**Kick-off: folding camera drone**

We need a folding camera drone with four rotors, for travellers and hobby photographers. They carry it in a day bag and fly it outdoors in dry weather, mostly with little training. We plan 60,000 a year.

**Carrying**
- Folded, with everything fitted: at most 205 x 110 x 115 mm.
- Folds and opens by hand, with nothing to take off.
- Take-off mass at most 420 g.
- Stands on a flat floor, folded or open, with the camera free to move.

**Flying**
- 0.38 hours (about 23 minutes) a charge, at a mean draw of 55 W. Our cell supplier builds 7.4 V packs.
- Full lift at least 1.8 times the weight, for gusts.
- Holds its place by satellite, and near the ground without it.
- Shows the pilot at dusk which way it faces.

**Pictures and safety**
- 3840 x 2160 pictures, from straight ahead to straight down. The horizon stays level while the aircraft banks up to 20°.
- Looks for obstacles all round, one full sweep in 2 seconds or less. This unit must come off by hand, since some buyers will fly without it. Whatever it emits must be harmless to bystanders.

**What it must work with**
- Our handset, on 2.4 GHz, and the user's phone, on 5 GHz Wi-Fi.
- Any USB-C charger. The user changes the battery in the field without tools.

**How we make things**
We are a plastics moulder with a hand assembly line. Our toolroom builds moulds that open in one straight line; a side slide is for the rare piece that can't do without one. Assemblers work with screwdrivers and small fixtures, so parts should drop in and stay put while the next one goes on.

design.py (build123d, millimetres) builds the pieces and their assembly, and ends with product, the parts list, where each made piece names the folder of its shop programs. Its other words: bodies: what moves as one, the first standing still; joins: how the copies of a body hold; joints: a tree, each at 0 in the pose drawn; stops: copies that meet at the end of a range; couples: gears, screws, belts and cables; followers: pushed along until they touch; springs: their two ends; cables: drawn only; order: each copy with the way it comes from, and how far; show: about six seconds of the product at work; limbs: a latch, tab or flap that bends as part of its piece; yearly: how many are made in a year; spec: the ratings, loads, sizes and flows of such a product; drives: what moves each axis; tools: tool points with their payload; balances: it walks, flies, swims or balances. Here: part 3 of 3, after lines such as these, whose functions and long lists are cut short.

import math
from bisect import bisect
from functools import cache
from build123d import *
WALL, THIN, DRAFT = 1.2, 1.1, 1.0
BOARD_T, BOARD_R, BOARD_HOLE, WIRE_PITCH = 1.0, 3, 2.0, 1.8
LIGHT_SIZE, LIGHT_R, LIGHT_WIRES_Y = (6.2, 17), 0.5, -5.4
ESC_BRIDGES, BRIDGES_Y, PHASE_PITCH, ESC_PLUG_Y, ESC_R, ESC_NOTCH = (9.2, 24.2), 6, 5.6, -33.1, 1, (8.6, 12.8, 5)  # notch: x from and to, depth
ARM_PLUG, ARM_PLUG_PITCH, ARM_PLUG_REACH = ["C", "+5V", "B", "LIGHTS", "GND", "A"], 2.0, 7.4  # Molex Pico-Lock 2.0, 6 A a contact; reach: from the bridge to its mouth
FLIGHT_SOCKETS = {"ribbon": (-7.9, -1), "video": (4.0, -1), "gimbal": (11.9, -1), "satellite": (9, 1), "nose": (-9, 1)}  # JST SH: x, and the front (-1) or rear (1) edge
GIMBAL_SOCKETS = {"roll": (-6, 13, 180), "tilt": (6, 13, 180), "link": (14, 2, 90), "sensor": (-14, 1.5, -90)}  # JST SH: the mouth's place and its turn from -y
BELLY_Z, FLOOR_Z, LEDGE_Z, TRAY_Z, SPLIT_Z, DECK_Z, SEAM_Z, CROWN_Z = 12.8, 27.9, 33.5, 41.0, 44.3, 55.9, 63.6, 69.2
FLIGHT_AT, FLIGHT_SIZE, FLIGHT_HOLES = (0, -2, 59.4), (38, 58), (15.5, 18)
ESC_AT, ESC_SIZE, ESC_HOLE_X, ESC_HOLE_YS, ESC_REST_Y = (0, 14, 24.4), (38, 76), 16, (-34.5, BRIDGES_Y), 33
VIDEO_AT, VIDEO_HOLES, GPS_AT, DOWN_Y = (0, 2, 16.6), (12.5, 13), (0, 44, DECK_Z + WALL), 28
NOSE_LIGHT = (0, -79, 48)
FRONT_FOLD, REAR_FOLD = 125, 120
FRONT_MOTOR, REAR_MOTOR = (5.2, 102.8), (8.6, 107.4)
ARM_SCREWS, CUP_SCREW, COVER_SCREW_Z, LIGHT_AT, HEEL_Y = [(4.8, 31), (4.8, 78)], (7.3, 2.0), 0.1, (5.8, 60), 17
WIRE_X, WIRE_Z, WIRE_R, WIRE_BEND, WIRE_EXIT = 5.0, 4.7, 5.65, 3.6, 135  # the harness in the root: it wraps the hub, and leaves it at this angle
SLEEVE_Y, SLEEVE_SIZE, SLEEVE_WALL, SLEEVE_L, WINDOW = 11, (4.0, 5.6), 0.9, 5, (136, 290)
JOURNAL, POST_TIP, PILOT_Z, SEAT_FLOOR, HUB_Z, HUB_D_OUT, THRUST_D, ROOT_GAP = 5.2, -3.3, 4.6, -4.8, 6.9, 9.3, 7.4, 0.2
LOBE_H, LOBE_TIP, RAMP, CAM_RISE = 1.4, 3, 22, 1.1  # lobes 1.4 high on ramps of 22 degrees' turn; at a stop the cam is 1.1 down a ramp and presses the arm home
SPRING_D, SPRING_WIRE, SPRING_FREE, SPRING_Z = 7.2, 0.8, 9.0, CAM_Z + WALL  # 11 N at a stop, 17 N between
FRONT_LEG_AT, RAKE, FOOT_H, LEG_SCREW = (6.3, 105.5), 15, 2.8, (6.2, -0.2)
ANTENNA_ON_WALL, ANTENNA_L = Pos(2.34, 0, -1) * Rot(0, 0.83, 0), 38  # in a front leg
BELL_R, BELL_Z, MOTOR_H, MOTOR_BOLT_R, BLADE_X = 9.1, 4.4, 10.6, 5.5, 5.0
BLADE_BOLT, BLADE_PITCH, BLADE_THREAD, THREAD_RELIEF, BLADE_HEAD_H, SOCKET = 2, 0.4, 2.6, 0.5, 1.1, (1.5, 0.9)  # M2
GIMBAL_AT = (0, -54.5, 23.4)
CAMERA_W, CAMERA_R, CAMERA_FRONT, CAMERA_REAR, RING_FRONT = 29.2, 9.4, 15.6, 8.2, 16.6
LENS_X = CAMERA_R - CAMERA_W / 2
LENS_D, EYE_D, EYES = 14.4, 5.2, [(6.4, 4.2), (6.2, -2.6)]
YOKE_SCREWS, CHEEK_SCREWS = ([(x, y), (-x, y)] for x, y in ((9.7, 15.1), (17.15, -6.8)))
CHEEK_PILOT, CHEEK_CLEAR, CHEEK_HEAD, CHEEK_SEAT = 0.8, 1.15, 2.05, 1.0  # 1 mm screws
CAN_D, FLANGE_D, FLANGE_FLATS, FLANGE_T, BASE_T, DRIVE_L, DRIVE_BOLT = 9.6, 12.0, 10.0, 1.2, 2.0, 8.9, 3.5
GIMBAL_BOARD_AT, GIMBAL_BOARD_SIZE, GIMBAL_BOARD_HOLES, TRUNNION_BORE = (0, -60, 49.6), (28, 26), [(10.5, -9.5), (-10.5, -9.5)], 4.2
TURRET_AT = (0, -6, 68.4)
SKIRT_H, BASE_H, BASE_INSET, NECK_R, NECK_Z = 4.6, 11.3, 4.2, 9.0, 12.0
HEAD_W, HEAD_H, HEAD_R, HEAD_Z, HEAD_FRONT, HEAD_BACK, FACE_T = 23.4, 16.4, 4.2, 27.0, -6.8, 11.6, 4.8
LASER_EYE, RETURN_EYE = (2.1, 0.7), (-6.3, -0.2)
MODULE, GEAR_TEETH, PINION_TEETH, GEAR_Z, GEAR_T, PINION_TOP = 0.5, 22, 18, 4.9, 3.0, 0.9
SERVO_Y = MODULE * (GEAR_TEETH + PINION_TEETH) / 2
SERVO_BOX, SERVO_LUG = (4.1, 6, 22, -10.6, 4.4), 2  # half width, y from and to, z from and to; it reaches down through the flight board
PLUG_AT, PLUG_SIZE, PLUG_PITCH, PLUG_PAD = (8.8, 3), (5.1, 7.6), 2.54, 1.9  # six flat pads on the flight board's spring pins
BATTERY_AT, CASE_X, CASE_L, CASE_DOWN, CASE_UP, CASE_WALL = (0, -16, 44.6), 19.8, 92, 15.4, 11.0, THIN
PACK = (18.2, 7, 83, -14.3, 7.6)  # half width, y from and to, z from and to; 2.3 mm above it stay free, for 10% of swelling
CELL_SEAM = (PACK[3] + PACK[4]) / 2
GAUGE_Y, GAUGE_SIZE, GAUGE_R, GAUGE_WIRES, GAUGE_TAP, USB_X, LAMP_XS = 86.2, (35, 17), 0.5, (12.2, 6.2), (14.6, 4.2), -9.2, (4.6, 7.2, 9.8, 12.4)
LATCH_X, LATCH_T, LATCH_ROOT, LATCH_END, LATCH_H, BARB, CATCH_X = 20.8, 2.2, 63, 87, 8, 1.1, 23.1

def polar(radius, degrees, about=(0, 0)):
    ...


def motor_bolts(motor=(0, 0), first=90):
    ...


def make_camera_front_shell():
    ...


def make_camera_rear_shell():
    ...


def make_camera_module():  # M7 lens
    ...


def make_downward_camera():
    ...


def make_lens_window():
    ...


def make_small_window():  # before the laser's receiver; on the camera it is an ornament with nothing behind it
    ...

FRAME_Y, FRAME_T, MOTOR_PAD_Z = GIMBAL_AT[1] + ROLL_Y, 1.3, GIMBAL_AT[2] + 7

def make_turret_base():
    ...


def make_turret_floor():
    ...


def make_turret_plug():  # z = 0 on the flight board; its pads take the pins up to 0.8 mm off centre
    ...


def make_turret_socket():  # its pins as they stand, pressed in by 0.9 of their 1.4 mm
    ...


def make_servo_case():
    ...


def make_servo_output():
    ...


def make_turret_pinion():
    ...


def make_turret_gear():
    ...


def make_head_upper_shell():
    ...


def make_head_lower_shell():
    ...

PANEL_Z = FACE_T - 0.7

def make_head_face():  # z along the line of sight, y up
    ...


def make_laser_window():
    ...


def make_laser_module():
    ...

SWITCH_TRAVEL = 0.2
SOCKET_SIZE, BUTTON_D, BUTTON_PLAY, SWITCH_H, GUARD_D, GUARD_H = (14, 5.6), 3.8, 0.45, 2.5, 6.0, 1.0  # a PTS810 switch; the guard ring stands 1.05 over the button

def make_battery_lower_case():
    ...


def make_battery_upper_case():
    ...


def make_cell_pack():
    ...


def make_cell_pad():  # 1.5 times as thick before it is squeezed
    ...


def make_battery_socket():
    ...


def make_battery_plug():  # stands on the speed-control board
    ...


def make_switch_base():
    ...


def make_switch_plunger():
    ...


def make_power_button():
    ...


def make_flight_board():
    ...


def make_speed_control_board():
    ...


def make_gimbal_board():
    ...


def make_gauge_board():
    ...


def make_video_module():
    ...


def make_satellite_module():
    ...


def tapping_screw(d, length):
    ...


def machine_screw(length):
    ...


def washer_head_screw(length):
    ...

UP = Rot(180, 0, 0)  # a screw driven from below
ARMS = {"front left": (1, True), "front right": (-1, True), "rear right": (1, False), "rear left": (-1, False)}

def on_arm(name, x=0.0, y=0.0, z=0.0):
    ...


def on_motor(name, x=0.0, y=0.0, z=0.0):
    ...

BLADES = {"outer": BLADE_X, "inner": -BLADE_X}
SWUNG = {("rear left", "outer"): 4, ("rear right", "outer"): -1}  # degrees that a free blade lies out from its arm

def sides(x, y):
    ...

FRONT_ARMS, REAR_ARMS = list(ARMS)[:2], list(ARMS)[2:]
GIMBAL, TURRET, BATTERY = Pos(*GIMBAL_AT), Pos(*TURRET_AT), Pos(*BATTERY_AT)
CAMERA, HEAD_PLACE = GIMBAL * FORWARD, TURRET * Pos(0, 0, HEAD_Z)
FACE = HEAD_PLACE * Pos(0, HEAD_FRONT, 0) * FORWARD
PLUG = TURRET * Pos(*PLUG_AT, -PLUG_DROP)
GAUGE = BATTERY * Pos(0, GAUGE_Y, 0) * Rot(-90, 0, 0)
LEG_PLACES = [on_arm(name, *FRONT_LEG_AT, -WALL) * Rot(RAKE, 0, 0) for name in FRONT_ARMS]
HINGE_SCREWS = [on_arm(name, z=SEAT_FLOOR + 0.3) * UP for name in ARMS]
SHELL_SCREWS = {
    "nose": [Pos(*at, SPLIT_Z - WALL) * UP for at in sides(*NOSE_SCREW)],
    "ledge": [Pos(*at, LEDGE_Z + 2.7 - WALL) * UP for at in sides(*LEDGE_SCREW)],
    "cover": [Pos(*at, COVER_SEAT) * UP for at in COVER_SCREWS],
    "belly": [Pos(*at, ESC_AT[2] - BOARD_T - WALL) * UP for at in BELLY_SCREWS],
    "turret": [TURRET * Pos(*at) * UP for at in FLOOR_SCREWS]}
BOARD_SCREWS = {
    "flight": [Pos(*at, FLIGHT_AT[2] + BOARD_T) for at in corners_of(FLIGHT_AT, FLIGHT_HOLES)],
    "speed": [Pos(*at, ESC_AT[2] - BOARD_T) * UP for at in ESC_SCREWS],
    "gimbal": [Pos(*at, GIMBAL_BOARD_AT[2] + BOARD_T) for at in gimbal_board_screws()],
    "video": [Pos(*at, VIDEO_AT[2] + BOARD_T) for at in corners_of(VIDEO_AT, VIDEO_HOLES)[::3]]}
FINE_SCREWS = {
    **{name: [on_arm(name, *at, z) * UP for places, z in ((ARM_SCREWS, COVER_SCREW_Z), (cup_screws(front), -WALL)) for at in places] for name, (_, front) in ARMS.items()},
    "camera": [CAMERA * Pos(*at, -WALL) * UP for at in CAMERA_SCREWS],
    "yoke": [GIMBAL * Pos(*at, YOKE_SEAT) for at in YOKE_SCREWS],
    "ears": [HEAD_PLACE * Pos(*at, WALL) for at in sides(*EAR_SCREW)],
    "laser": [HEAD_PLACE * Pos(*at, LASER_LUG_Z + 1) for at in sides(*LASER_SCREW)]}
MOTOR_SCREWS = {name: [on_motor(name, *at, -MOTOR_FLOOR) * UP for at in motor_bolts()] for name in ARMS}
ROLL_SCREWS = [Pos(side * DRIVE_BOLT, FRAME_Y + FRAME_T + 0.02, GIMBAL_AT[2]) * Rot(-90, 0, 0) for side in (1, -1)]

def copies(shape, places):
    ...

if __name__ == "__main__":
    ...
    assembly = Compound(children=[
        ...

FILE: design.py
        CAMERA * make_camera_front_shell(),  # Camera front shell-1
        CAMERA * make_camera_rear_shell(),  # Camera rear shell-1
        CAMERA * Pos(LENS_X, 0, 1.5) * make_camera_module(),  # Camera module-1
        CAMERA * Pos(LENS_X, 0, RING_FRONT - 1.3) * make_lens_window(),  # Lens window-1
        *copies(make_small_window(), [CAMERA * Pos(*EYES[1], CAMERA_FRONT - 0.8), FACE * Pos(*RETURN_EYE, PANEL_Z - 0.6)]),  # Small window
        TURRET * make_turret_base(),  # Turret base-1
        TURRET * make_turret_floor(),  # Turret floor-1
        PLUG * make_turret_plug(),  # Turret plug-1
        PLUG * make_turret_socket(),  # Turret socket-1
        TURRET * Pos(0, SERVO_Y) * make_servo_case(),  # Servo case-1
        TURRET * Pos(0, SERVO_Y) * Rot(0, 0, 90) * make_servo_output(),  # Servo output-1
        TURRET * Pos(0, SERVO_Y, GEAR_Z) * Rot(0, 0, 90) * make_turret_pinion(),  # Turret pinion-1
        TURRET * Pos(0, 0, GEAR_Z) * make_turret_gear(),  # Turret gear-1
        HEAD_PLACE * make_head_lower_shell(),  # Head lower shell-1
        HEAD_PLACE * make_head_upper_shell(),  # Head upper shell-1
        FACE * make_head_face(),  # Head face-1
        FACE * Pos(*LASER_EYE, PANEL_Z - 2) * make_laser_window(),  # Laser window-1
        HEAD_PLACE * make_laser_module(),  # Laser module-1
        BATTERY * make_battery_lower_case(),  # Battery lower case-1
        BATTERY * make_battery_upper_case(),  # Battery upper case-1
        BATTERY * make_cell_pack(),  # Cell pack-1
        BATTERY * make_cell_pad(),  # Cell pad-1
        BATTERY * make_battery_socket(),  # Battery socket-1
        GAUGE * Pos(0, 0, -BOARD_T) * make_gauge_board(),  # Gauge board-1
        GAUGE * make_switch_base(),  # Power switch-1
        GAUGE * make_switch_plunger(),  # Power switch plunger-1
        GAUGE * Pos(0, 0, SWITCH_H) * make_power_button(),  # Power button-1
        Pos(0, BATTERY_AT[1], ESC_AT[2]) * make_battery_plug(),  # Battery plug-1
        Pos(*ESC_AT) * Rot(0, 180, 0) * make_speed_control_board(),  # Speed control board-1
        Pos(*FLIGHT_AT) * make_flight_board(),  # Flight board-1
        Pos(*GIMBAL_BOARD_AT) * make_gimbal_board(),  # Gimbal board-1
        Pos(*VIDEO_AT) * make_video_module(),  # Video module-1
        Pos(*GPS_AT) * make_satellite_module(),  # Satellite module-1
        Pos(0, DOWN_Y, BELLY_Z + 2 * WALL) * UP * make_downward_camera(),  # Downward camera-1
        *copies(tapping_screw(1.7, 14), HINGE_SCREWS),  # Hinge screw
        *copies(tapping_screw(1.7, 6), SHELL_SCREWS),  # Shell screw
        *copies(tapping_screw(1.7, 4.5), BOARD_SCREWS),  # Board screw
        *copies(tapping_screw(1.4, 5), FINE_SCREWS),  # Fine screw
        *copies(tapping_screw(1.0, 3), [*(GIMBAL * Pos(*at, CHEEK_SEAT) for at in CHEEK_SCREWS), TURRET * Pos(0, SERVO_Y, GEAR_Z + GEAR_T)]),  # Small screw
        *copies(washer_head_screw(4), MOTOR_SCREWS),  # Motor screw
        *copies(machine_screw(3), ROLL_SCREWS),  # Roll motor screw
    ])


# ---------------------------------------------------------------- Product
GREY, BLACK, CHARCOAL = "#b9bcc1 plastic", "#161618 plastic", "#2a2a2d plastic"
MADE = {
    ("ABS", GREY): ["Lower shell", "Upper shell", "Top cover", "Belly cover", "Front leg", "Battery lower case", "Battery upper case",
                    *(f"{name.capitalize()} arm{cover}" for name in ARMS for cover in ("", " cover"))],
    ("ABS", CHARCOAL): ["Turret base", "Turret floor", "Head lower shell", "Head upper shell", "Head face", "Camera front shell", "Camera rear shell", "Power button"],
    ("PC-ABS", BLACK): ["Gimbal frame", "Yoke upper half", "Yoke lower half"],
    ("PC", "#0e0f12 plastic"): ["Visor"],
    ("PC", "white plastic"): ["Light diffuser"],
    ("PA6", BLACK): ["Clockwise blade", "Anticlockwise blade"],
    ("acetal (POM)", "white plastic"): ["Hinge cam", "Turret pinion", "Tilt trunnion"],
    ("PA6", "white plastic"): ["Turret gear"],
    ("TPE", "black rubber"): ["Front foot", "Rear foot"],
    ("silicone", "black rubber"): ["Gimbal damper"],
    ("spring steel", "spring steel"): ["Hinge spring"],
    ("cold-heading steel C10C", "blackened steel"): ["Blade screw"],
    ("FR4", "green"): ["Flight board", "Speed control board", "Gimbal board", "Gauge board", "Light board"]}
MOTOR = "brushless outrunner motor 1503, 2200 rpm/V, 7.4 V 5 A, on two ball bearings, with AWG 24 FEP leads"
GIMBAL_MOTOR = "brushless gimbal motor 0704, 5 V 0.4 A, with two Hall sensors and two ball bearings"
SERVO = "micro servo 2 g, 16 x 8.2 x 15, 5 V 0.25 A, 0.022 N m, 440 degrees, with magnetic encoder"
BEARING = "ball bearing MR106 6 x 10 x 2.5"
SWITCH = "tactile switch 4.2 x 3.2, 1.6 N, 12 V 50 mA"


def tapped(places, start, end, d=1.6, pitch=0.35):
    return [{"male": False, "d": d, "pitch": pitch, "from": [*at, start], "to": [*at, end]} for at in places]


def bought(name, finish, grams, **more):
    return {"bought": name, "finish": finish, "grams": grams, **more}


PIECES = {name: {"folder": name.lower().replace(" ", "_"), "material": material, "finish": finish} for (material, finish), names in MADE.items() for name in names}
# Blade screws are set with thread-locking compound, which is not drawn
PIECES["Blade screw"]["threads"] = [{"male": True, "d": BLADE_BOLT, "pitch": BLADE_PITCH, "from": [0, 0, 0], "to": [0, 0, -BLADE_THREAD]}]
PIECES.update({
    "Motor stator": bought(MOTOR, "copper", 5.2, threads=tapped(motor_bolts(), 0, 2.6)),
    "Motor bell": bought(MOTOR, "blackened steel", 3.8, threads=tapped(sides(BLADE_X, 0), MOTOR_H - THREAD_RELIEF, MOTOR_H - BLADE_THREAD - 0.1, BLADE_BOLT, BLADE_PITCH)),
    "Gimbal motor stator": bought(GIMBAL_MOTOR, "blackened steel", 1.6, threads=tapped(sides(DRIVE_BOLT, 0), 0, BASE_T)),
    "Gimbal motor rotor": bought(GIMBAL_MOTOR, "blackened steel", 1.4),
    "Servo case": bought(SERVO, "black plastic", 1.9),
    "Servo output": bought(SERVO, "white plastic", 0.1),
    "Tilt bearing inner ring": bought(BEARING, "steel", 0.3),
    "Tilt bearing outer ring": bought(BEARING, "steel", 0.4),
    "Camera module": bought("camera module 3840 x 2160 with M7 lens, micro-coax lead, and inertial sensor on a lead of its own, 3.3 V 0.5 W", "black plastic", 1.8),
    "Downward camera": bought("optical-flow camera module with flex cable, 3.3 V 0.1 W", "black plastic", 0.4),
    "Laser module": bought("infrared laser rangefinder module, class 1, with buzzer, 5 V 0.3 W", "black plastic", 2.6),
    "Lens window": bought("coated cover glass 14.4 x 0.7", "clear green", 0.3, material="glass"),
    "Laser window": bought("coated filter glass 6 x 0.7", "#45cfc6 plastic", 0.05, material="glass"),
    "Small window": bought("coated glass lens 3.4", "#12503c plastic", 0.02, material="glass"),
    "Cell pack": bought("LiPo battery 2S 7.4 V 3.8 Ah 28.1 Wh, 25 A, with protection circuit, middle tap and thermistor", "aluminium", 128),
    "Cell pad": bought("self-adhesive EVA foam pad 24 x 6 x 3.3", "black rubber", 0.05, material="foam"),
    "Wire sleeve": bought("slit soft PVC sleeve 3 x 4.8, 5 long", "black rubber", 0.07, material="soft PVC"),
    "Turret plug": bought("contact pad block with solder cups, 2 x 3 ways at 2.54 mm, 2 A", "black plastic", 0.25),
    "Turret socket": bought("spring-pin connector for boards, 2 x 3 ways at 2.54 mm, 2 A", "black plastic", 0.4),
    "Battery socket": bought("blade socket, 6 ways at 2 mm, 25 A", "black plastic", 1.2),
    "Battery plug": bought("blade plug for boards with guide rails, 6 ways at 2 mm, 25 A", "black plastic", 2.5),
    "Power switch": bought(SWITCH, "steel", 0.05),
    "Power switch plunger": bought(SWITCH, "black plastic", 0.01),
    "Video module": bought("5 GHz Wi-Fi video module with 2.4 GHz receiver, two camera inputs and coaxial antennas, 5 V 2 W", "steel", 5),
    "Antenna": bought("stiff strip antenna 38 x 3 x 0.6, 2.4 and 5 GHz", "copper", 0.2),
    "Satellite module": bought("GPS module with 18 mm patch antenna and compass, 5 V 0.2 W", "#c9b08a plastic", 8),
    "Hinge screw": {"bought": "TAPPING 1.7x14"},
    "Shell screw": {"bought": "TAPPING 1.7x6"},
    "Board screw": {"bought": "TAPPING 1.7x4.5"},
    "Fine screw": {"bought": "TAPPING 1.4x5"},
    "Small screw": {"bought": "TAPPING 1x3"},
    "Motor screw": bought("washer-head screw M1.6 x 4 with a dry nylon locking patch", "blackened steel", 0.14, threads=[{"male": True, "d": 1.6, "pitch": 0.35, "from": [0, 0, 0], "to": [0, 0, -4]}]),
    "Roll motor screw": {"bought": "ISO7045 M1.6x3"}})

X, Y, Z = (1, 0, 0), (0, 1, 0), (0, 0, 1)
LEFT, AHEAD, UNDER = (-1, 0, 0), (0, -1, 0), (0, 0, -1)


def spot(place, *point):
    return [round(v, 3) for v in (place * Pos(*point or (0, 0, 0))).position]


def screws(piece, groups, key):
    first = sum(len(groups[k]) for k in list(groups)[:list(groups).index(key)])
    return [f"{piece}-{first + k + 1}" for k in range(len(groups[key]))]


def put(names, way=None, travel=20, **more):
    return {"put": [names] if isinstance(names, str) else names, **({"from": way, "travel": travel} if way else {}), **more}


def stops_of(*runs):
    """(body, point, direction) along runs (body, place, points in that place)."""
    stops = [(body, Vector(spot(place, *point))) for body, place, points in runs for point in points]
    ways = [(b[1] - a[1]).normalized() for a, b in zip(stops, stops[1:])]
    return [(body, point, (a + b).normalized()) for (body, point), a, b in zip(stops, [ways[0], *ways], [*ways, ways[-1]])]


def lead(d, colour, *runs):
    return {"d": d, "finish": f"{colour} rubber", "through": [[body, spot(Pos(point)), spot(Pos(way))] for body, point, way in stops_of(*runs)]}


def strand(runs, offsets, hand=1):
    """The runs of one wire of a bundle; offsets gives its place (across, up) for each body."""
    up, out = Vector(0.01, 0.01, 1), []
    for body, point, along in stops_of(*runs):
        up = (up - along * up.dot(along)).normalized()
        across, over = offsets(body)
        out.append((body, Pos(point + up.cross(along) * (hand * across) + up * over), [()]))
    return out


def loom(d, colours, *runs, first=(0, 0, 0), last=(0, 0, 0), pads=None):
    """Several wires in a round bundle; at its ends they part by the steps first and last, or to the pads about its last point, each to its own contact."""
    core = len(colours) // 4 * (len(colours) > 6)  # wires in its middle
    places = [polar(d / 2 / math.sin(math.pi / n) * (n > 1), 360 * k / n) for n in (core, len(colours) - core) for k in range(n)]
    ends, wires = stops_of(*runs), []
    for k, (colour, place) in enumerate(zip(colours, places)):
        way = strand(runs, lambda body: place)
        for end, step in ((0, first), (-1, last)):
            if any(step):
                way[end] = (ends[end][0], Pos(ends[end][1] + Vector(step) * (k - (len(colours) - 1) / 2)), [()])
        if pads:
            way[-1] = (ends[-1][0], Pos(ends[-1][1] + Vector(pads[k])), [()])
        wires.append(lead(d, colour, *way))
    return wires


SIGNAL, SH_X, SH_Y = ("red", "yellow", "black"), (1, 0, 0), (0, 1, 0)  # the 1.0 mm steps of a JST SH plug
SERIAL, SEVEN = (*SIGNAL, "white"), (*SIGNAL, "white", "green", "blue", "orange")
# An arm's harness: diameter and colour, place (across, up) in its flat section in the arm, and in its round one in the body
HARNESS = {"A": (1.0, "black", (-0.4, -1.4), (-0.45, -0.65)), "B": (1.0, "white", (-0.4, -0.4), (-0.75, 0.3)), "C": (1.0, "red", (-0.4, 0.6), (0.2, 0.1)),
           "GND": (0.7, "black", (0.45, -0.2), (0.45, -0.85)), "LIGHTS": (0.7, "yellow", (0.45, 0.55), (0.98, -0.3)), "+5V": (0.7, "red", (0.45, 1.3), (0.85, 0.65)),
           "antenna": (0.8, "grey", (-0.3, 1.5), (-0.1, 0.95))}

def harness(name):
    """Motor wires, light wires and, in front, an antenna lead: along the beam, through the sleeve, round the hub, and by a slack loop to one plug, or for the antenna to the video module.

    As the arm opens it winds 12.5 mm more on to the hub, always bent the same way; the loop has 18 mm to give."""
    hand, front = ARMS[name]
    (mx, my), side, end = FRONT_MOTOR if front else REAR_MOTOR, hand * (1 if front else -1), -1 if front else 1
    in_arm = lambda points: (f"{name} arm", on_arm(name), [(hand * x, y, z) for x, y, z in points])
    in_body = lambda points: ("frame", HERE, [(side * x, y, z) for x, y, z in points])
    bend = (WIRE_X - WIRE_BEND, math.sqrt((WIRE_R + WIRE_BEND) ** 2 - (WIRE_X - WIRE_BEND) ** 2))
    root = [(WIRE_X, SLEEVE_Y + SLEEVE_L + 1), (WIRE_X, SLEEVE_Y + 0.5), *(polar(WIRE_BEND, -a, bend) for a in (0, 33, 66, 99)), *(polar(WIRE_R, a) for a in (105, WIRE_EXIT))]
    beam = [(7.85, 85, 4.4), (7.85, 78, 4.7), (7.5, 70, 6), (7.3, 60, 6.2), (7.4, 51, 6), (7.75, 40, 5), (7.8, 33, WIRE_Z), (7.5, 29, WIRE_Z), (6.4, 25, WIRE_Z), (5.3, 21, WIRE_Z)]
    loop = ([(22.2, -23.6, 51.7), (19.2, -25.8, 51.7), (15, -27.2, 51.7), (9.6, -27.2, 51.7), (5.4, -24.4, 51.6), (5.2, -20.4, 51), (8.4, -18.4, 49.6), (11.6, -19, 46.2), (12.2, -20.6, 41), (12.2, -21, 33), (12, -21.4, 28.6),
             (11.3, -22.2, 25), (10.8, -21.2, 22.2), (10.2, -18.2, 21)] if front else
            [(20.9, 55.1, 23.4), (18.4, 57.3, 22.4), (16, 59.4, 20), (12, 61.4, 17.4), (7.4, 63.2, 16.4), (3.4, 65.6, 17.2), (2.4, 67.8, 20.2), (4.6, 67.2, 23), (7.8, 63.4, 23.2), (9.2, 59, 22.6)])
    trunk, wires = [in_arm([*beam, *((*at, WIRE_Z) for at in root)]), in_body(loop)], []
    for net, (d, colour, flat, bundled) in HARNESS.items():
        way = strand(trunk, lambda body: bundled if body == "frame" else flat, hand)
        if net == "antenna":
            if front:
                x, y = FRONT_LEG_AT
                wires.append(lead(d, colour, (f"{name} arm", LEG_PLACES[hand < 0] * ANTENNA_ON_WALL, [(-1, 0, -4), (-1.3, 0, -1)]), in_arm([(x + 0.8 * hand, y - 0.6, 0.6), (7.2, 103, 2.0), (7.85, 100, 1.8), (8.3, 97, 1.4), (8.6, 93, 1.3), (8.2, 89, 3.6)]),
                                  *way[:-1], in_body([(9.4, -18, 20), (8.6, -15, 19.2), (8.2, -12, VIDEO_AT[2] + BOARD_T)])))
            continue
        contact = side * ESC_BRIDGES[0] + end * ARM_PLUG_PITCH * (ARM_PLUG.index(net) - 2.5)
        mouth = ESC_AT[1] + BRIDGES_Y + end * (ESC_BRIDGES[1] + ARM_PLUG_REACH)
        plug = ("frame", HERE, [(contact, mouth + end * out, ESC_AT[2] - BOARD_T - 1) for out in (2.4, 0)])
        if len(net) == 1:
            x = mx + "ABC".index(net) - 1
            wires.append(lead(d, colour, in_arm([(x, my - 8.2, 5.6), (x, my - 12, 5.3)]), *way, plug))
        else:
            x = LIGHT_AT[0] + hand * WIRE_PITCH * (1 - ["GND", "LIGHTS", "+5V"].index(net))
            wires.append(lead(d, colour, in_arm([(x, LIGHT_AT[1] + LIGHT_WIRES_Y, 3.8), (x - 0.4, LIGHT_AT[1] + LIGHT_WIRES_Y - 1, 5.9), (x - 0.4, 50, 7)]), *way[5:], plug))
    return wires


BODIES = {"frame": ["Lower shell-1"]}
JOINS, JOINTS, STOPS, FOLLOWERS, SPRINGS, DRIVES, ARM_GROUPS, FRONT_BLADES, CABLES = [], [], [], [], [], [], [], [], []
OPEN_BLADES, HERE, BLADE_SWING = {}, Location(), 220
for k, (name, (hand, front)) in enumerate(ARMS.items(), 1):
    shell, cover, fold = f"{name.capitalize()} arm-1", f"{name.capitalize()} arm cover-1", FRONT_FOLD if front else REAR_FOLD
    stator, bell, cam, diffuser, light, antenna, sleeve = (f"{piece}-{k}" for piece in ("Motor stator", "Motor bell", "Hinge cam", "Light diffuser", "Light board", "Antenna", "Wire sleeve"))
    leg, sole = (f"Front leg-{k}", f"Front foot-{k}") if front else (cover, f"Rear foot-{k - 2}")
    blades = [f"{'Clockwise' if hand > 0 else 'Anticlockwise'} blade-{n + (1 if front else 3)}" for n in (0, 1)]
    blade_screws, motor_screws, cover_screws = [f"Blade screw-{2 * k - n}" for n in (1, 0)], screws("Motor screw", MOTOR_SCREWS, name), screws("Fine screw", FINE_SCREWS, name)
    seat, clockwise = "Lower shell-1" if front else "Belly cover-1", (0, 0, -hand)
    BODIES |= {f"{name} arm": [shell, cover, sole, diffuser, light, sleeve, stator, *motor_screws, *cover_screws, *[leg, antenna] * front], f"{name} cam": [cam], f"{name} rotor": [bell, *blade_screws]}
    JOINS += [[sole, leg, "glue"], [diffuser, cover, "glue"], [light, cover, "glue"], [sleeve, shell, "glue"], *[[leg, cover, "glue"], [antenna, leg, "glue"]] * front]
    JOINTS += [{"name": f"{name} fold", "type": "hinge", "on": "frame", "moves": f"{name} arm", "at": spot(on_arm(name)), "axis": clockwise, "range": [0, fold], "holds_by": [cam, seat], "lifted": True},
               {"name": f"{name} detent", "type": "slide", "on": f"{name} arm", "moves": f"{name} cam", "at": spot(on_arm(name)), "axis": Z, "range": [CAM_RISE - LOBE_H, CAM_RISE + 0.2]}]
    opened = {f"{name} {which} blade": 90 - SWUNG.get((name, which), 0) for which in BLADES}
    OPEN_BLADES |= opened
    JOINTS.append({"name": f"{name} rotor", "type": "hinge", "on": f"{name} arm", "moves": f"{name} rotor", "at": spot(on_motor(name)), "axis": clockwise, "after": {f"{name} fold": fold, **opened}})
    for blade, (which, x) in zip(blades, BLADES.items()):
        BODIES[f"{name} {which} blade"] = [blade]
        JOINTS.append({"name": f"{name} {which} blade", "type": "hinge", "on": f"{name} rotor", "moves": f"{name} {which} blade", "at": spot(on_motor(name, x, 0, MOTOR_H)),
                       "axis": (0, 0, hand * x / BLADE_X), "range": [end - SWUNG.get((name, which), 0) for end in (-3, BLADE_SWING)], "holds_by": "load", "after": {f"{name} fold": fold}})
    STOPS += [{"joint": f"{name} fold", "at": 0, "between": [cover, "Upper shell-1" if front else seat]}, {"joint": f"{name} fold", "at": fold, "between": [shell, seat]}]
    FOLLOWERS.append({"joint": f"{name} detent", "between": [cam, seat], "toward": -1})
    SPRINGS.append({"copy": f"Hinge spring-{k}", "from": [f"{name} arm", spot(on_arm(name, z=HUB_Z))], "to": [f"{name} cam", spot(on_arm(name, z=SPRING_Z))]})
    DRIVES.append({"joint": f"{name} rotor", "by": [stator, bell], "rated": 0.012, "peak": 0.02, "speed": 69000, "brake": False})
    raked = [round(v, 4) for v in (Vector(spot(LEG_PLACES[0], 0, 0, -1)) - LEG_PLACES[0].position)] if front else UNDER
    blade_steps = [*(put(blade, Z) for blade in blades[::-1]), put(blade_screws, Z)]
    FRONT_BLADES += blade_steps * front
    ARM_GROUPS += [{"group": f"{name} cover", "steps": [put(cover), put(diffuser, Z), put(light, Z), *[put(piece, [-v for v in raked], 50) for piece in (leg, antenna)] * front, put(sole, raked)]},
                   {"group": f"{name} arm", "steps": [put(shell), put([stator, bell], Z), put(motor_screws, UNDER), put(sleeve, UNDER), put(f"@{name} cover", UNDER), put(cover_screws, UNDER), *blade_steps * (not front)]}]
    CABLES += harness(name)

BODIES |= {
    "yoke": ["Yoke lower half-1", "Yoke upper half-1", "Gimbal motor rotor-1", "Gimbal motor stator-2", "Tilt bearing outer ring-1", "Small screw-1", "Small screw-2", *screws("Fine screw", FINE_SCREWS, "yoke")],
    "camera": ["Camera front shell-1", "Camera rear shell-1", "Camera module-1", "Lens window-1", "Small window-1", "Gimbal motor rotor-2", "Tilt trunnion-1", "Tilt bearing inner ring-1", *screws("Fine screw", FINE_SCREWS, "camera")],
    "turret head": ["Head lower shell-1", "Head upper shell-1", "Head face-1", "Laser window-1", "Small window-2", "Laser module-1", "Turret gear-1", *screws("Fine screw", FINE_SCREWS, "ears"), *screws("Fine screw", FINE_SCREWS, "laser")],
    "pinion": ["Turret pinion-1", "Servo output-1", "Small screw-3"],
    "battery": ["Battery lower case-1", "Battery upper case-1", "Cell pack-1", "Cell pad-1", "Battery socket-1", "Gauge board-1", "Power switch-1"],
    "button": ["Power button-1", "Power switch plunger-1"]}
JOINS += [["Lens window-1", "Camera front shell-1", "glue"], ["Small window-1", "Camera front shell-1", "glue"], ["Camera module-1", "Camera front shell-1", "glue"], ["Tilt bearing inner ring-1", "Tilt trunnion-1", "press"],
          ["Small window-2", "Head face-1", "glue"], ["Laser window-1", "Head face-1", "glue"], ["Head face-1", "Head lower shell-1", "glue"],
          ["Turret gear-1", "Head lower shell-1", "glue"], ["Turret plug-1", "Turret floor-1", "glue"], ["Turret socket-1", "Flight board-1", "solder"], ["Turret base-1", "Top cover-1", "snap"],
          ["Gimbal motor rotor-1", "Yoke lower half-1", "glue"], ["Gimbal motor stator-2", "Yoke lower half-1", "glue"], ["Gimbal motor rotor-2", "Camera front shell-1", "glue"],
          ["Cell pack-1", "Battery lower case-1", "glue"], ["Cell pad-1", "Cell pack-1", "glue"],
          ["Battery upper case-1", "Battery lower case-1", "weld"], ["Power switch-1", "Gauge board-1", "solder"], ["Battery plug-1", "Speed control board-1", "solder"],
          ["Satellite module-1", "Upper shell-1", "glue"], ["Downward camera-1", "Belly cover-1", "glue"], ["Light board-5", "Lower shell-1", "glue"]]
LATCH_SWING, ROLL_RANGE, TILT_RANGE = 5.2, 25, [-25, 90]
JOINTS += [
    {"name": "gimbal roll", "type": "hinge", "on": "frame", "moves": "yoke", "at": GIMBAL_AT, "axis": Y, "range": [-ROLL_RANGE, ROLL_RANGE]},
    {"name": "gimbal tilt", "type": "hinge", "on": "yoke", "moves": "camera", "at": GIMBAL_AT, "axis": X, "range": TILT_RANGE},
    {"name": "turret pan", "type": "hinge", "on": "frame", "moves": "turret head", "at": TURRET_AT, "axis": Z, "range": [-180, 180]},
    {"name": "turret pinion", "type": "hinge", "on": "frame", "moves": "pinion", "at": spot(TURRET, 0, SERVO_Y, GEAR_Z), "axis": Z},
    {"name": "battery", "type": "slide", "on": "frame", "moves": "battery", "at": BATTERY_AT, "axis": Y, "range": [0, CASE_L], "comes_out": True,
     "after": {"left latch": LATCH_SWING, "right latch": LATCH_SWING}, "holds_by": ["Battery upper case-1", "Upper shell-1"]},
    {"name": "power button", "type": "slide", "on": "battery", "moves": "button", "at": spot(GAUGE), "axis": AHEAD, "range": [-BUTTON_PLAY, SWITCH_TRAVEL], "holds_by": ["Power switch plunger-1", "Power switch-1"]}]
STOPS += [{"joint": "battery", "at": 0, "between": ["Battery lower case-1", "Lower shell-1"]},
          {"joint": "power button", "at": -BUTTON_PLAY, "between": ["Power button-1", "Battery upper case-1"]}, {"joint": "power button", "at": SWITCH_TRAVEL, "between": ["Power switch plunger-1", "Power switch-1"]}]
DRIVES += [{"joint": f"gimbal {axis}", "by": [f"Gimbal motor stator-{k}", f"Gimbal motor rotor-{k}"], "rated": 0.0008, "peak": 0.0016, "speed": 120, "brake": False} for k, axis in enumerate(("roll", "tilt"), 1)]
DRIVES.append({"joint": "turret pan", "by": ["Servo case-1", "Servo output-1"], "rated": 0.008, "peak": 0.024, "speed": 240, "brake": False})

# Supply rails
#   7.4 V, 20 A peak: cell pack, through its protection, socket and plug, to the speed-control board: a soft-start MOSFET switch, a shunt, and four bridges (5 A each).
#     The battery's button turns the switch on; in flight the controller holds it on, and limits the current by the shunt.
#   7.4 V, 2 A: from there through a fuse and the 12-way lead to the flight board
#   5 V, 2 A: converter on the flight board; video and satellite modules, gimbal board, and behind resettable fuses the turret and the lights
#   3.3 V, 0.15 A: regulator on the flight board, fed from 7.4 V; controller, inertial sensor, barometer. The other boards have their own, and the video module feeds both cameras.
#   8.4 V, 1 A: charger on the gauge board, from USB-C through a 2 A fuse to the pack; a balancer on the pack's middle tap evens the cells
# Rotor motors and arm lights: controllers U1 to U4 of the speed-control board and their MOSFET bridges, by one 6-way plug an arm (J1 to J4); speed commands by the 12-way lead (J6).
# Gimbal motors with their Hall sensors: the two drivers of the gimbal board (J1, J2), which also reads the camera's inertial sensor (J4, five ways, so that the four-way link of J3 can't be plugged there).
# Flight board: J1 speed control, J2 video module, J3 gimbal board, J4 satellite module, J5 nose light, J6 the turret's servo and laser.
# The stop is a held button on the remote, which makes the controller drop all four speed commands; pulling the battery isolates all.
fixed = lambda points: ("frame", HERE, points)
SH_Z = BOARD_T + 1.5  # a plug's wires, over its board's underside


def from_flight(socket):
    """Out of a socket of the flight board; from those in front, down through the deck."""
    x, end = FLIGHT_SOCKETS[socket]
    y, z = FLIGHT_AT[1] + end * FLIGHT_SIZE[1] / 2, FLIGHT_AT[2] + SH_Z
    return [(x, y, z), (x, y + 5 * end, z), *[(0.9 * x, -39.8, 60.8), (0.9 * x, -41.5, 57.6), (0.9 * x, -41.2, 55.4)] * (end < 0)]


def to_gimbal_board(socket):
    x, y, turn = GIMBAL_SOCKETS[socket]
    return [(*polar(out, turn - 90, (GIMBAL_BOARD_AT[0] + x, GIMBAL_BOARD_AT[1] + y)), GIMBAL_BOARD_AT[2] + SH_Z) for out in (3, 0)]


def from_camera(z):
    """A loop in the rear shell, then through trunnion and yoke; behind the yoke it rises in a loop that gives 12 mm for the roll."""
    return [("camera", GIMBAL, [(LENS_X + 3, -1.5, -2.6), (-1, 2, -3), (2.2, 4.8, -2.6), (5.6, 4.4, -0.6), (6, 1.8, 1.8), (3, 0.4, 2.6 + z), (-1, 0.4, 2.7 + z), (LENS_X, 0.4, 2.5 + z), (-9.6, -0.6, 0.6 + z), (-13, -1.1, z)]),
            ("yoke", GIMBAL, [(-16, -1.1, z), (-18.2, -0.4, z), (-19.15, 1.9, z), (-19.15, 4.6, z), (-18.3, 7.6, z), (-17.6, 11.6, z), (-15.6, 14.4, z), (-14.3, 17, z), (-14.2, 19.6, z)]),
            fixed([(-15, -31.8 - z, 25.4), (-16.2, -30.6 - z, 29.5), (-15.4, -30.2 - z, 33)])]


def turret_pads(*pins):
    """The turret plug's contacts about its middle: 1 and 2 ground, 3 and 5 the laser's serial lines, 4 the 5 V, 6 the servo's signal."""
    return [(PLUG_PITCH * ((n - 1) % 2 - 0.5), PLUG_PITCH * (1 - (n - 1) // 2), 0) for n in pins]


RIBBON_END, COIL_R, COIL_Z = (0, ESC_AT[1] + ESC_SIZE[1] / 2, ESC_AT[2] + SH_Z - BOARD_T), 5, (20.6, 14.8)
TURRET_COIL = [(*polar(COIL_R, 135 + 60 * k), COIL_Z[0] + (COIL_Z[1] - COIL_Z[0]) * k / 15) for k in range(16)]  # 2.5 turns in the neck, which wind and unwind as the head pans
CABLES += [
    # the 12-way lead joins like pins: pin 1 lies toward -x on the flight board and toward +x on the speed-control board
    *loom(0.6, (*SEVEN, *SEVEN[:5]), fixed([*from_flight("ribbon"), (-7.8, -38.4, 53), (-9.6, -34, 51.6), (-12.6, -30, 47.6), (-15.4, -25, 44.6), (-15, -20, 41), (-12.6, -18.6, 35), (-11.85, -18.2, 29.4), (-11.85, -16.6, 26.8),
                                           (-11.85, -13, 26.4), (-11.85, 20, 26.2), (-11.85, 52, 26.2), (-10, 58.4, 26.2), (-5.6, 60.2, 26.2), (-1.4, 58.6, 26.1), RIBBON_END]), first=SH_X, last=LEFT),
    *loom(0.6, SERIAL, fixed([*from_flight("video"), (3, -38.6, 53.4), (1.4, -30, 52.6), (1.2, -25.4, 49), (4, -24, 44.6), (8.6, -23.6, 41.6), (10.6, -23.4, 36), (10.9, -23.4, 29), (9.6, -23.8, 25.4), (9.2, -23.6, 22), (7, -20.4, 20.3),
                              (5, -14, 20.4), (7, 4, 20.5), (8, 17, 20.4), (6, 21.6, 19.6), (2, 21.4, 18.8), (0, VIDEO_AT[1] + 15, VIDEO_AT[2] + 1.8)]), first=SH_X, last=SH_X),
    *loom(0.6, SERIAL, fixed([*from_flight("gimbal"), (13, -42, 53), (18.6, -46.6, 52.6), (21.6, -52, 52.2), (20.6, -56.6, 52.1), *to_gimbal_board("link")]), first=SH_X, last=SH_Y),
    *loom(0.6, (*SERIAL, "green", "blue"), fixed([*from_flight("satellite")[:1], (8.6, 30, 61.4), (8, GPS_AT[1] - 11, GPS_AT[2] + 2.4)]), first=SH_X, last=SH_X),
    # the nose light's 5 V, ground and data, from pins 1 to 3 to its upper, lower and middle pad
    *loom(0.6, ("red", "black", "yellow"),
          fixed([*from_flight("nose")[:1], (-9, 29.4, 61.6), (-9, 30.6, 60), (-9, 29.4, 58.4), (-9, 26, 58.2), (-8, -26, 58.2), (-1.6, -37, 58.4), (-0.6, -40.6, 57.8), (-0.4, -42.4, 55.6), (0, -45.6, 54.6), (0, -64, 54.6), (2, -72, 54),
                 (4.4, -75.6, 50.4), (-LIGHT_WIRES_Y, NOSE_LIGHT[1], NOSE_LIGHT[2])]), first=LEFT, pads=[(0, 0, k * WIRE_PITCH) for k in (1, -1, 0)]),
    *loom(0.4, SEVEN, fixed([(0, FRAME_Y - 1, GIMBAL_AT[2] + FLANGE_FLATS / 2), (0, -31.4, 36), (-0.6, -32, 43), (-1.6, -35, 46), (-2.4, -40.6, 46.2), (-3, -43.2, 48.2), (-4.4, -42.6, 51), *to_gimbal_board("roll")]), last=SH_X),
    # the tilt motor's wires hang behind the yoke in a loop that gives 12 mm for the roll
    *loom(0.4, SEVEN, ("yoke", GIMBAL, [(18.15, 5, 0), (18.15, 8, 0), (17.6, 11.8, 0), (15.6, 14.4, 0), (14.3, 17, 0), (14.2, 19.6, 0)]),
          fixed([(14.4, -32.4, 21.6), (14.2, -31.4, 17.4), (11.9, -31, 15.2), (9.7, -31, 17.6), (9.4, -31, 24), (9.6, -31.5, 40), (9.8, -33, 47), (8.8, -37, 50.6), *to_gimbal_board("tilt")]), last=SH_X),
    lead(1.1, "black", *from_camera(-0.45), fixed([(-12.8, -29.8, 34.6), (-10.2, -29.8, 33), (-9.5, -29.8, 29.5), (-9.7, -29.6, 24.5), (-9.8, -27.8, 21), (-9.4, -24.6, 19.6), (-7, -19.6, 18.8), (-3.6, -16, 18.3), (-3, VIDEO_AT[1] - 15, 18.2)])),
    lead(0.9, "grey", *from_camera(0.55), fixed([(-12.4, -31, 36.4), (-11.4, -32, 41.6), (-13, -35, 47.4), (-15, -39, 51.6), (-18.6, -46, 52.6), (-21.6, -52, 52.2), (-20.6, -56.6, 52.1), *to_gimbal_board("sensor")])),
    lead(0.3, "#b8742a", fixed([(0, DOWN_Y - 2, BELLY_Z + 2 * WALL), (-0.6, DOWN_Y - 4, 17.4), (-3, DOWN_Y - 7, 18.6), (-4, VIDEO_AT[1] + 15, 18.6)])),
    # servo and laser share the turret plug's 5 V contact, and each has its own ground
    *loom(0.4, SIGNAL, ("frame", TURRET, [(SERVO_BOX[0], 9, 2.8), (6.4, 8.8, 3.2), (9, 6.4, 4.2), (*PLUG_AT, WALL + 0.8)]), pads=turret_pads(4, 6, 2)),
    *loom(0.4, SERIAL, ("turret head", TURRET, [(0, 4.6, HEAD_Z - 4.6), *TURRET_COIL[:8]]),
          ("frame", TURRET, [*TURRET_COIL[8:], (3.4, 0.6, 14.6), (1.2, 0.9, 14.4), (0, 0.2, NECK_Z), (0, 0, GEAR_Z + 1), (0, -0.6, 3.4), (1, -3.2, 2.4), (4.4, -4, 2.6), (7, -1.4, 4), (*PLUG_AT, WALL + 0.8)]), pads=turret_pads(4, 3, 1, 5)),
    *(lead(2.0, colour, ("battery", BATTERY, [(side * 15, PACK[1], 1), (side * 13.6, 4.9, 0.7), (side * SOCKET_SIZE[0] / 2, 4.3, 0)])) for side, colour in ((1, "red"), (-1, "black"))),
    *(lead(0.7, colour, ("battery", BATTERY, [(GAUGE_WIRES[0] + k * WIRE_PITCH, y, -GAUGE_WIRES[1]) for y in (PACK[2], GAUGE_Y - BOARD_T)])) for k, colour in ((-1.5, "red"), (-0.5, "black"), (0.5, "white"))),
    lead(0.7, "blue", ("battery", BATTERY, [(GAUGE_TAP[0], y, -GAUGE_TAP[1]) for y in (PACK[2], GAUGE_Y - BOARD_T)])),
    lead(0.5, "yellow", ("battery", BATTERY, [(7, 3.4, -2), (13, 4.2, -2.8), (17.2, 5.4, CELL_SEAM), *((18.1, y, CELL_SEAM) for y in (8, 12, 22, 45, 68, 77, 80)), (17.2, 83.3, CELL_SEAM), (15.4, 83.8, -4),
                                              (GAUGE_WIRES[0] + 1.5 * WIRE_PITCH, GAUGE_Y - BOARD_T, -GAUGE_WIRES[1])]))]

shell_screws = lambda key: screws("Shell screw", SHELL_SCREWS, key)
board_screws = lambda key: screws("Board screw", BOARD_SCREWS, key)
fine_screws = lambda key: screws("Fine screw", FINE_SCREWS, key)


def hinges(names, first):
    """Each root goes on its post half open; then its spring and its cam drop in over the post's point."""
    return [*(put(f"@{name} arm", UNDER, 50, turn={"at": spot(on_arm(name)), "axis": (0, 0, -ARMS[name][0]), "angle": 60}) for name in names),
            *(put([f"{piece}-{first}", f"{piece}-{first + 1}"], UNDER) for piece in ("Hinge spring", "Hinge cam"))]


# From the visor to the belly cover the aircraft lies on its back, so that all that comes from under it drops in and stays.
ORDER = [
    *ARM_GROUPS,
    {"group": "camera", "steps": [put("Camera front shell-1"), put(["Lens window-1", "Small window-1"], AHEAD), put("Camera module-1", Y), put(["Gimbal motor stator-2", "Gimbal motor rotor-2"], Y), put("Tilt trunnion-1", Y),
                                  put("Camera rear shell-1", Y), put(fine_screws("camera"), Y), put(["Tilt bearing inner ring-1", "Tilt bearing outer ring-1"], LEFT)]},
    {"group": "gimbal", "steps": [put("Yoke lower half-1"), put("@camera", Z, 30), put(["Gimbal motor stator-1", "Gimbal motor rotor-1"], Z), put("Yoke upper half-1", Z), put([*fine_screws("yoke"), "Small screw-1", "Small screw-2"], Z)]},
    {"group": "flight", "steps": [put("Flight board-1"), put("Turret socket-1", Z)]},
    {"group": "mount", "steps": [put("Gimbal frame-1"), put("Gimbal board-1", Z), put(board_screws("gimbal"), Z)]},
    {"group": "bottom", "steps": [put("Lower shell-1"), put([f"Gimbal damper-{k}" for k in (1, 2, 3, 4)], Z), put("@mount", Z, 45), put("@gimbal", UNDER, 40),
                                  put(["Roll motor screw-1", "Roll motor screw-2"], Y), put("Light board-5", Z)]},
    {"group": "speed control", "steps": [put("Speed control board-1"), put("Battery plug-1", Z)]},
    {"group": "belly", "steps": [put("Belly cover-1"), put(["Downward camera-1", "Video module-1"], Z), put(board_screws("video"), Z)]},
    {"group": "servo", "steps": [put(["Servo case-1", "Servo output-1"]), put("Turret pinion-1", Z), put("Small screw-3", Z)]},
    {"group": "floor", "steps": [put("Turret floor-1"), put("Turret plug-1", Z)]},
    {"group": "turret", "steps": [put("Head lower shell-1"), put("Laser module-1", Z), put(fine_screws("laser"), Z), put("Head upper shell-1", Z), put(fine_screws("ears"), Z), put("Head face-1", AHEAD),
                                  put(["Laser window-1", "Small window-2"], AHEAD), put("Turret base-1", UNDER), put("Turret gear-1", UNDER), put("@servo", UNDER),
                                  put("@floor", UNDER), put(shell_screws("turret"), UNDER)]},
    {"group": "gauge", "steps": [put("Gauge board-1"), put(["Power switch-1", "Power switch plunger-1"], Y)]},
    {"group": "cells", "steps": [put("Cell pack-1"), put("Cell pad-1", Y)]},
    {"group": "battery", "steps": [put("Battery lower case-1"), put("@cells", Z, 30), put("Battery socket-1", Z), put("@gauge", Z, 30), put("Power button-1", Z), put("Battery upper case-1", Z)]},
    put("Upper shell-1"), put("@flight", Z), put("Satellite module-1", Z), put(board_screws("flight"), Z),
    put("Visor-1", UNDER), *hinges(FRONT_ARMS, 1), put("@bottom", UNDER, 70), put(["Hinge screw-1", "Hinge screw-2", *shell_screws("nose"), *shell_screws("ledge")], UNDER),
    put("@speed control", UNDER, 30), put(board_screws("speed"), UNDER), *hinges(REAR_ARMS, 3), put("@belly", UNDER, 50), put(["Hinge screw-3", "Hinge screw-4", *shell_screws("belly")], UNDER),
    put("Top cover-1", Z), put(shell_screws("cover"), UNDER, 60), *FRONT_BLADES, put("@turret", Z), put("@battery", Y, 110)]

spin = lambda degrees: {f"{name} rotor": degrees for name in ARMS}
product = {
    "name": "Foldable camera quadcopter drone",
    "yearly": 60000,
    "pieces": PIECES, "bodies": BODIES, "joins": JOINS, "joints": JOINTS, "stops": STOPS, "followers": FOLLOWERS, "springs": SPRINGS, "drives": DRIVES, "cables": CABLES, "order": ORDER,
    "couples": [{"follows": "turret pinion", "drive": "turret pan", "ratio": -GEAR_TEETH / PINION_TEETH, "between": ["Turret pinion-1", "Turret gear-1"]}],
    "limbs": [{"name": f"{name} latch", "of": "Battery upper case-1", "box": [[min(side * 20.3, side * 25), LATCH_ROOT + 0.6, -1], [max(side * 20.3, side * 25), LATCH_END + 1, LATCH_H + 1]],
               "at": spot(BATTERY, side * (LATCH_X + LATCH_T / 2), LATCH_ROOT + 0.6, LATCH_H / 2), "axis": [0, 0, side], "range": [0, LATCH_SWING]} for name, side in (("left", 1), ("right", -1))],
    "tools": [{"on": "Lens window-1", "at": spot(CAMERA, LENS_X, 0, RING_FRONT - 1), "payload_kg": 0}],
    "balances": True,
    "show": [{"move": {f"{name} fold": FRONT_FOLD for name in FRONT_ARMS}, "seconds": 0.9},
             {"move": {f"{name} fold": REAR_FOLD for name in REAR_ARMS}, "seconds": 0.9},
             {"move": OPEN_BLADES, "seconds": 0.6},
             {"light": True, "seconds": 0.2},
             {"move": {**spin(1800), "turret pan": 180, "gimbal tilt": 90}, "seconds": 1.3, "steady": True},
             {"move": {**spin(3600), "turret pan": -90, "gimbal tilt": 20, "gimbal roll": ROLL_RANGE}, "seconds": 1.3, "steady": True},
             {"move": {**spin(5040), "turret pan": 0, "gimbal tilt": 0, "gimbal roll": -10}, "seconds": 1.0, "steady": True}],
    "spec": {"grams": 336, "volts": 7.4, "watts": 55, "run_hours": 0.38, "use": "outdoor", "rpm": 11500}}
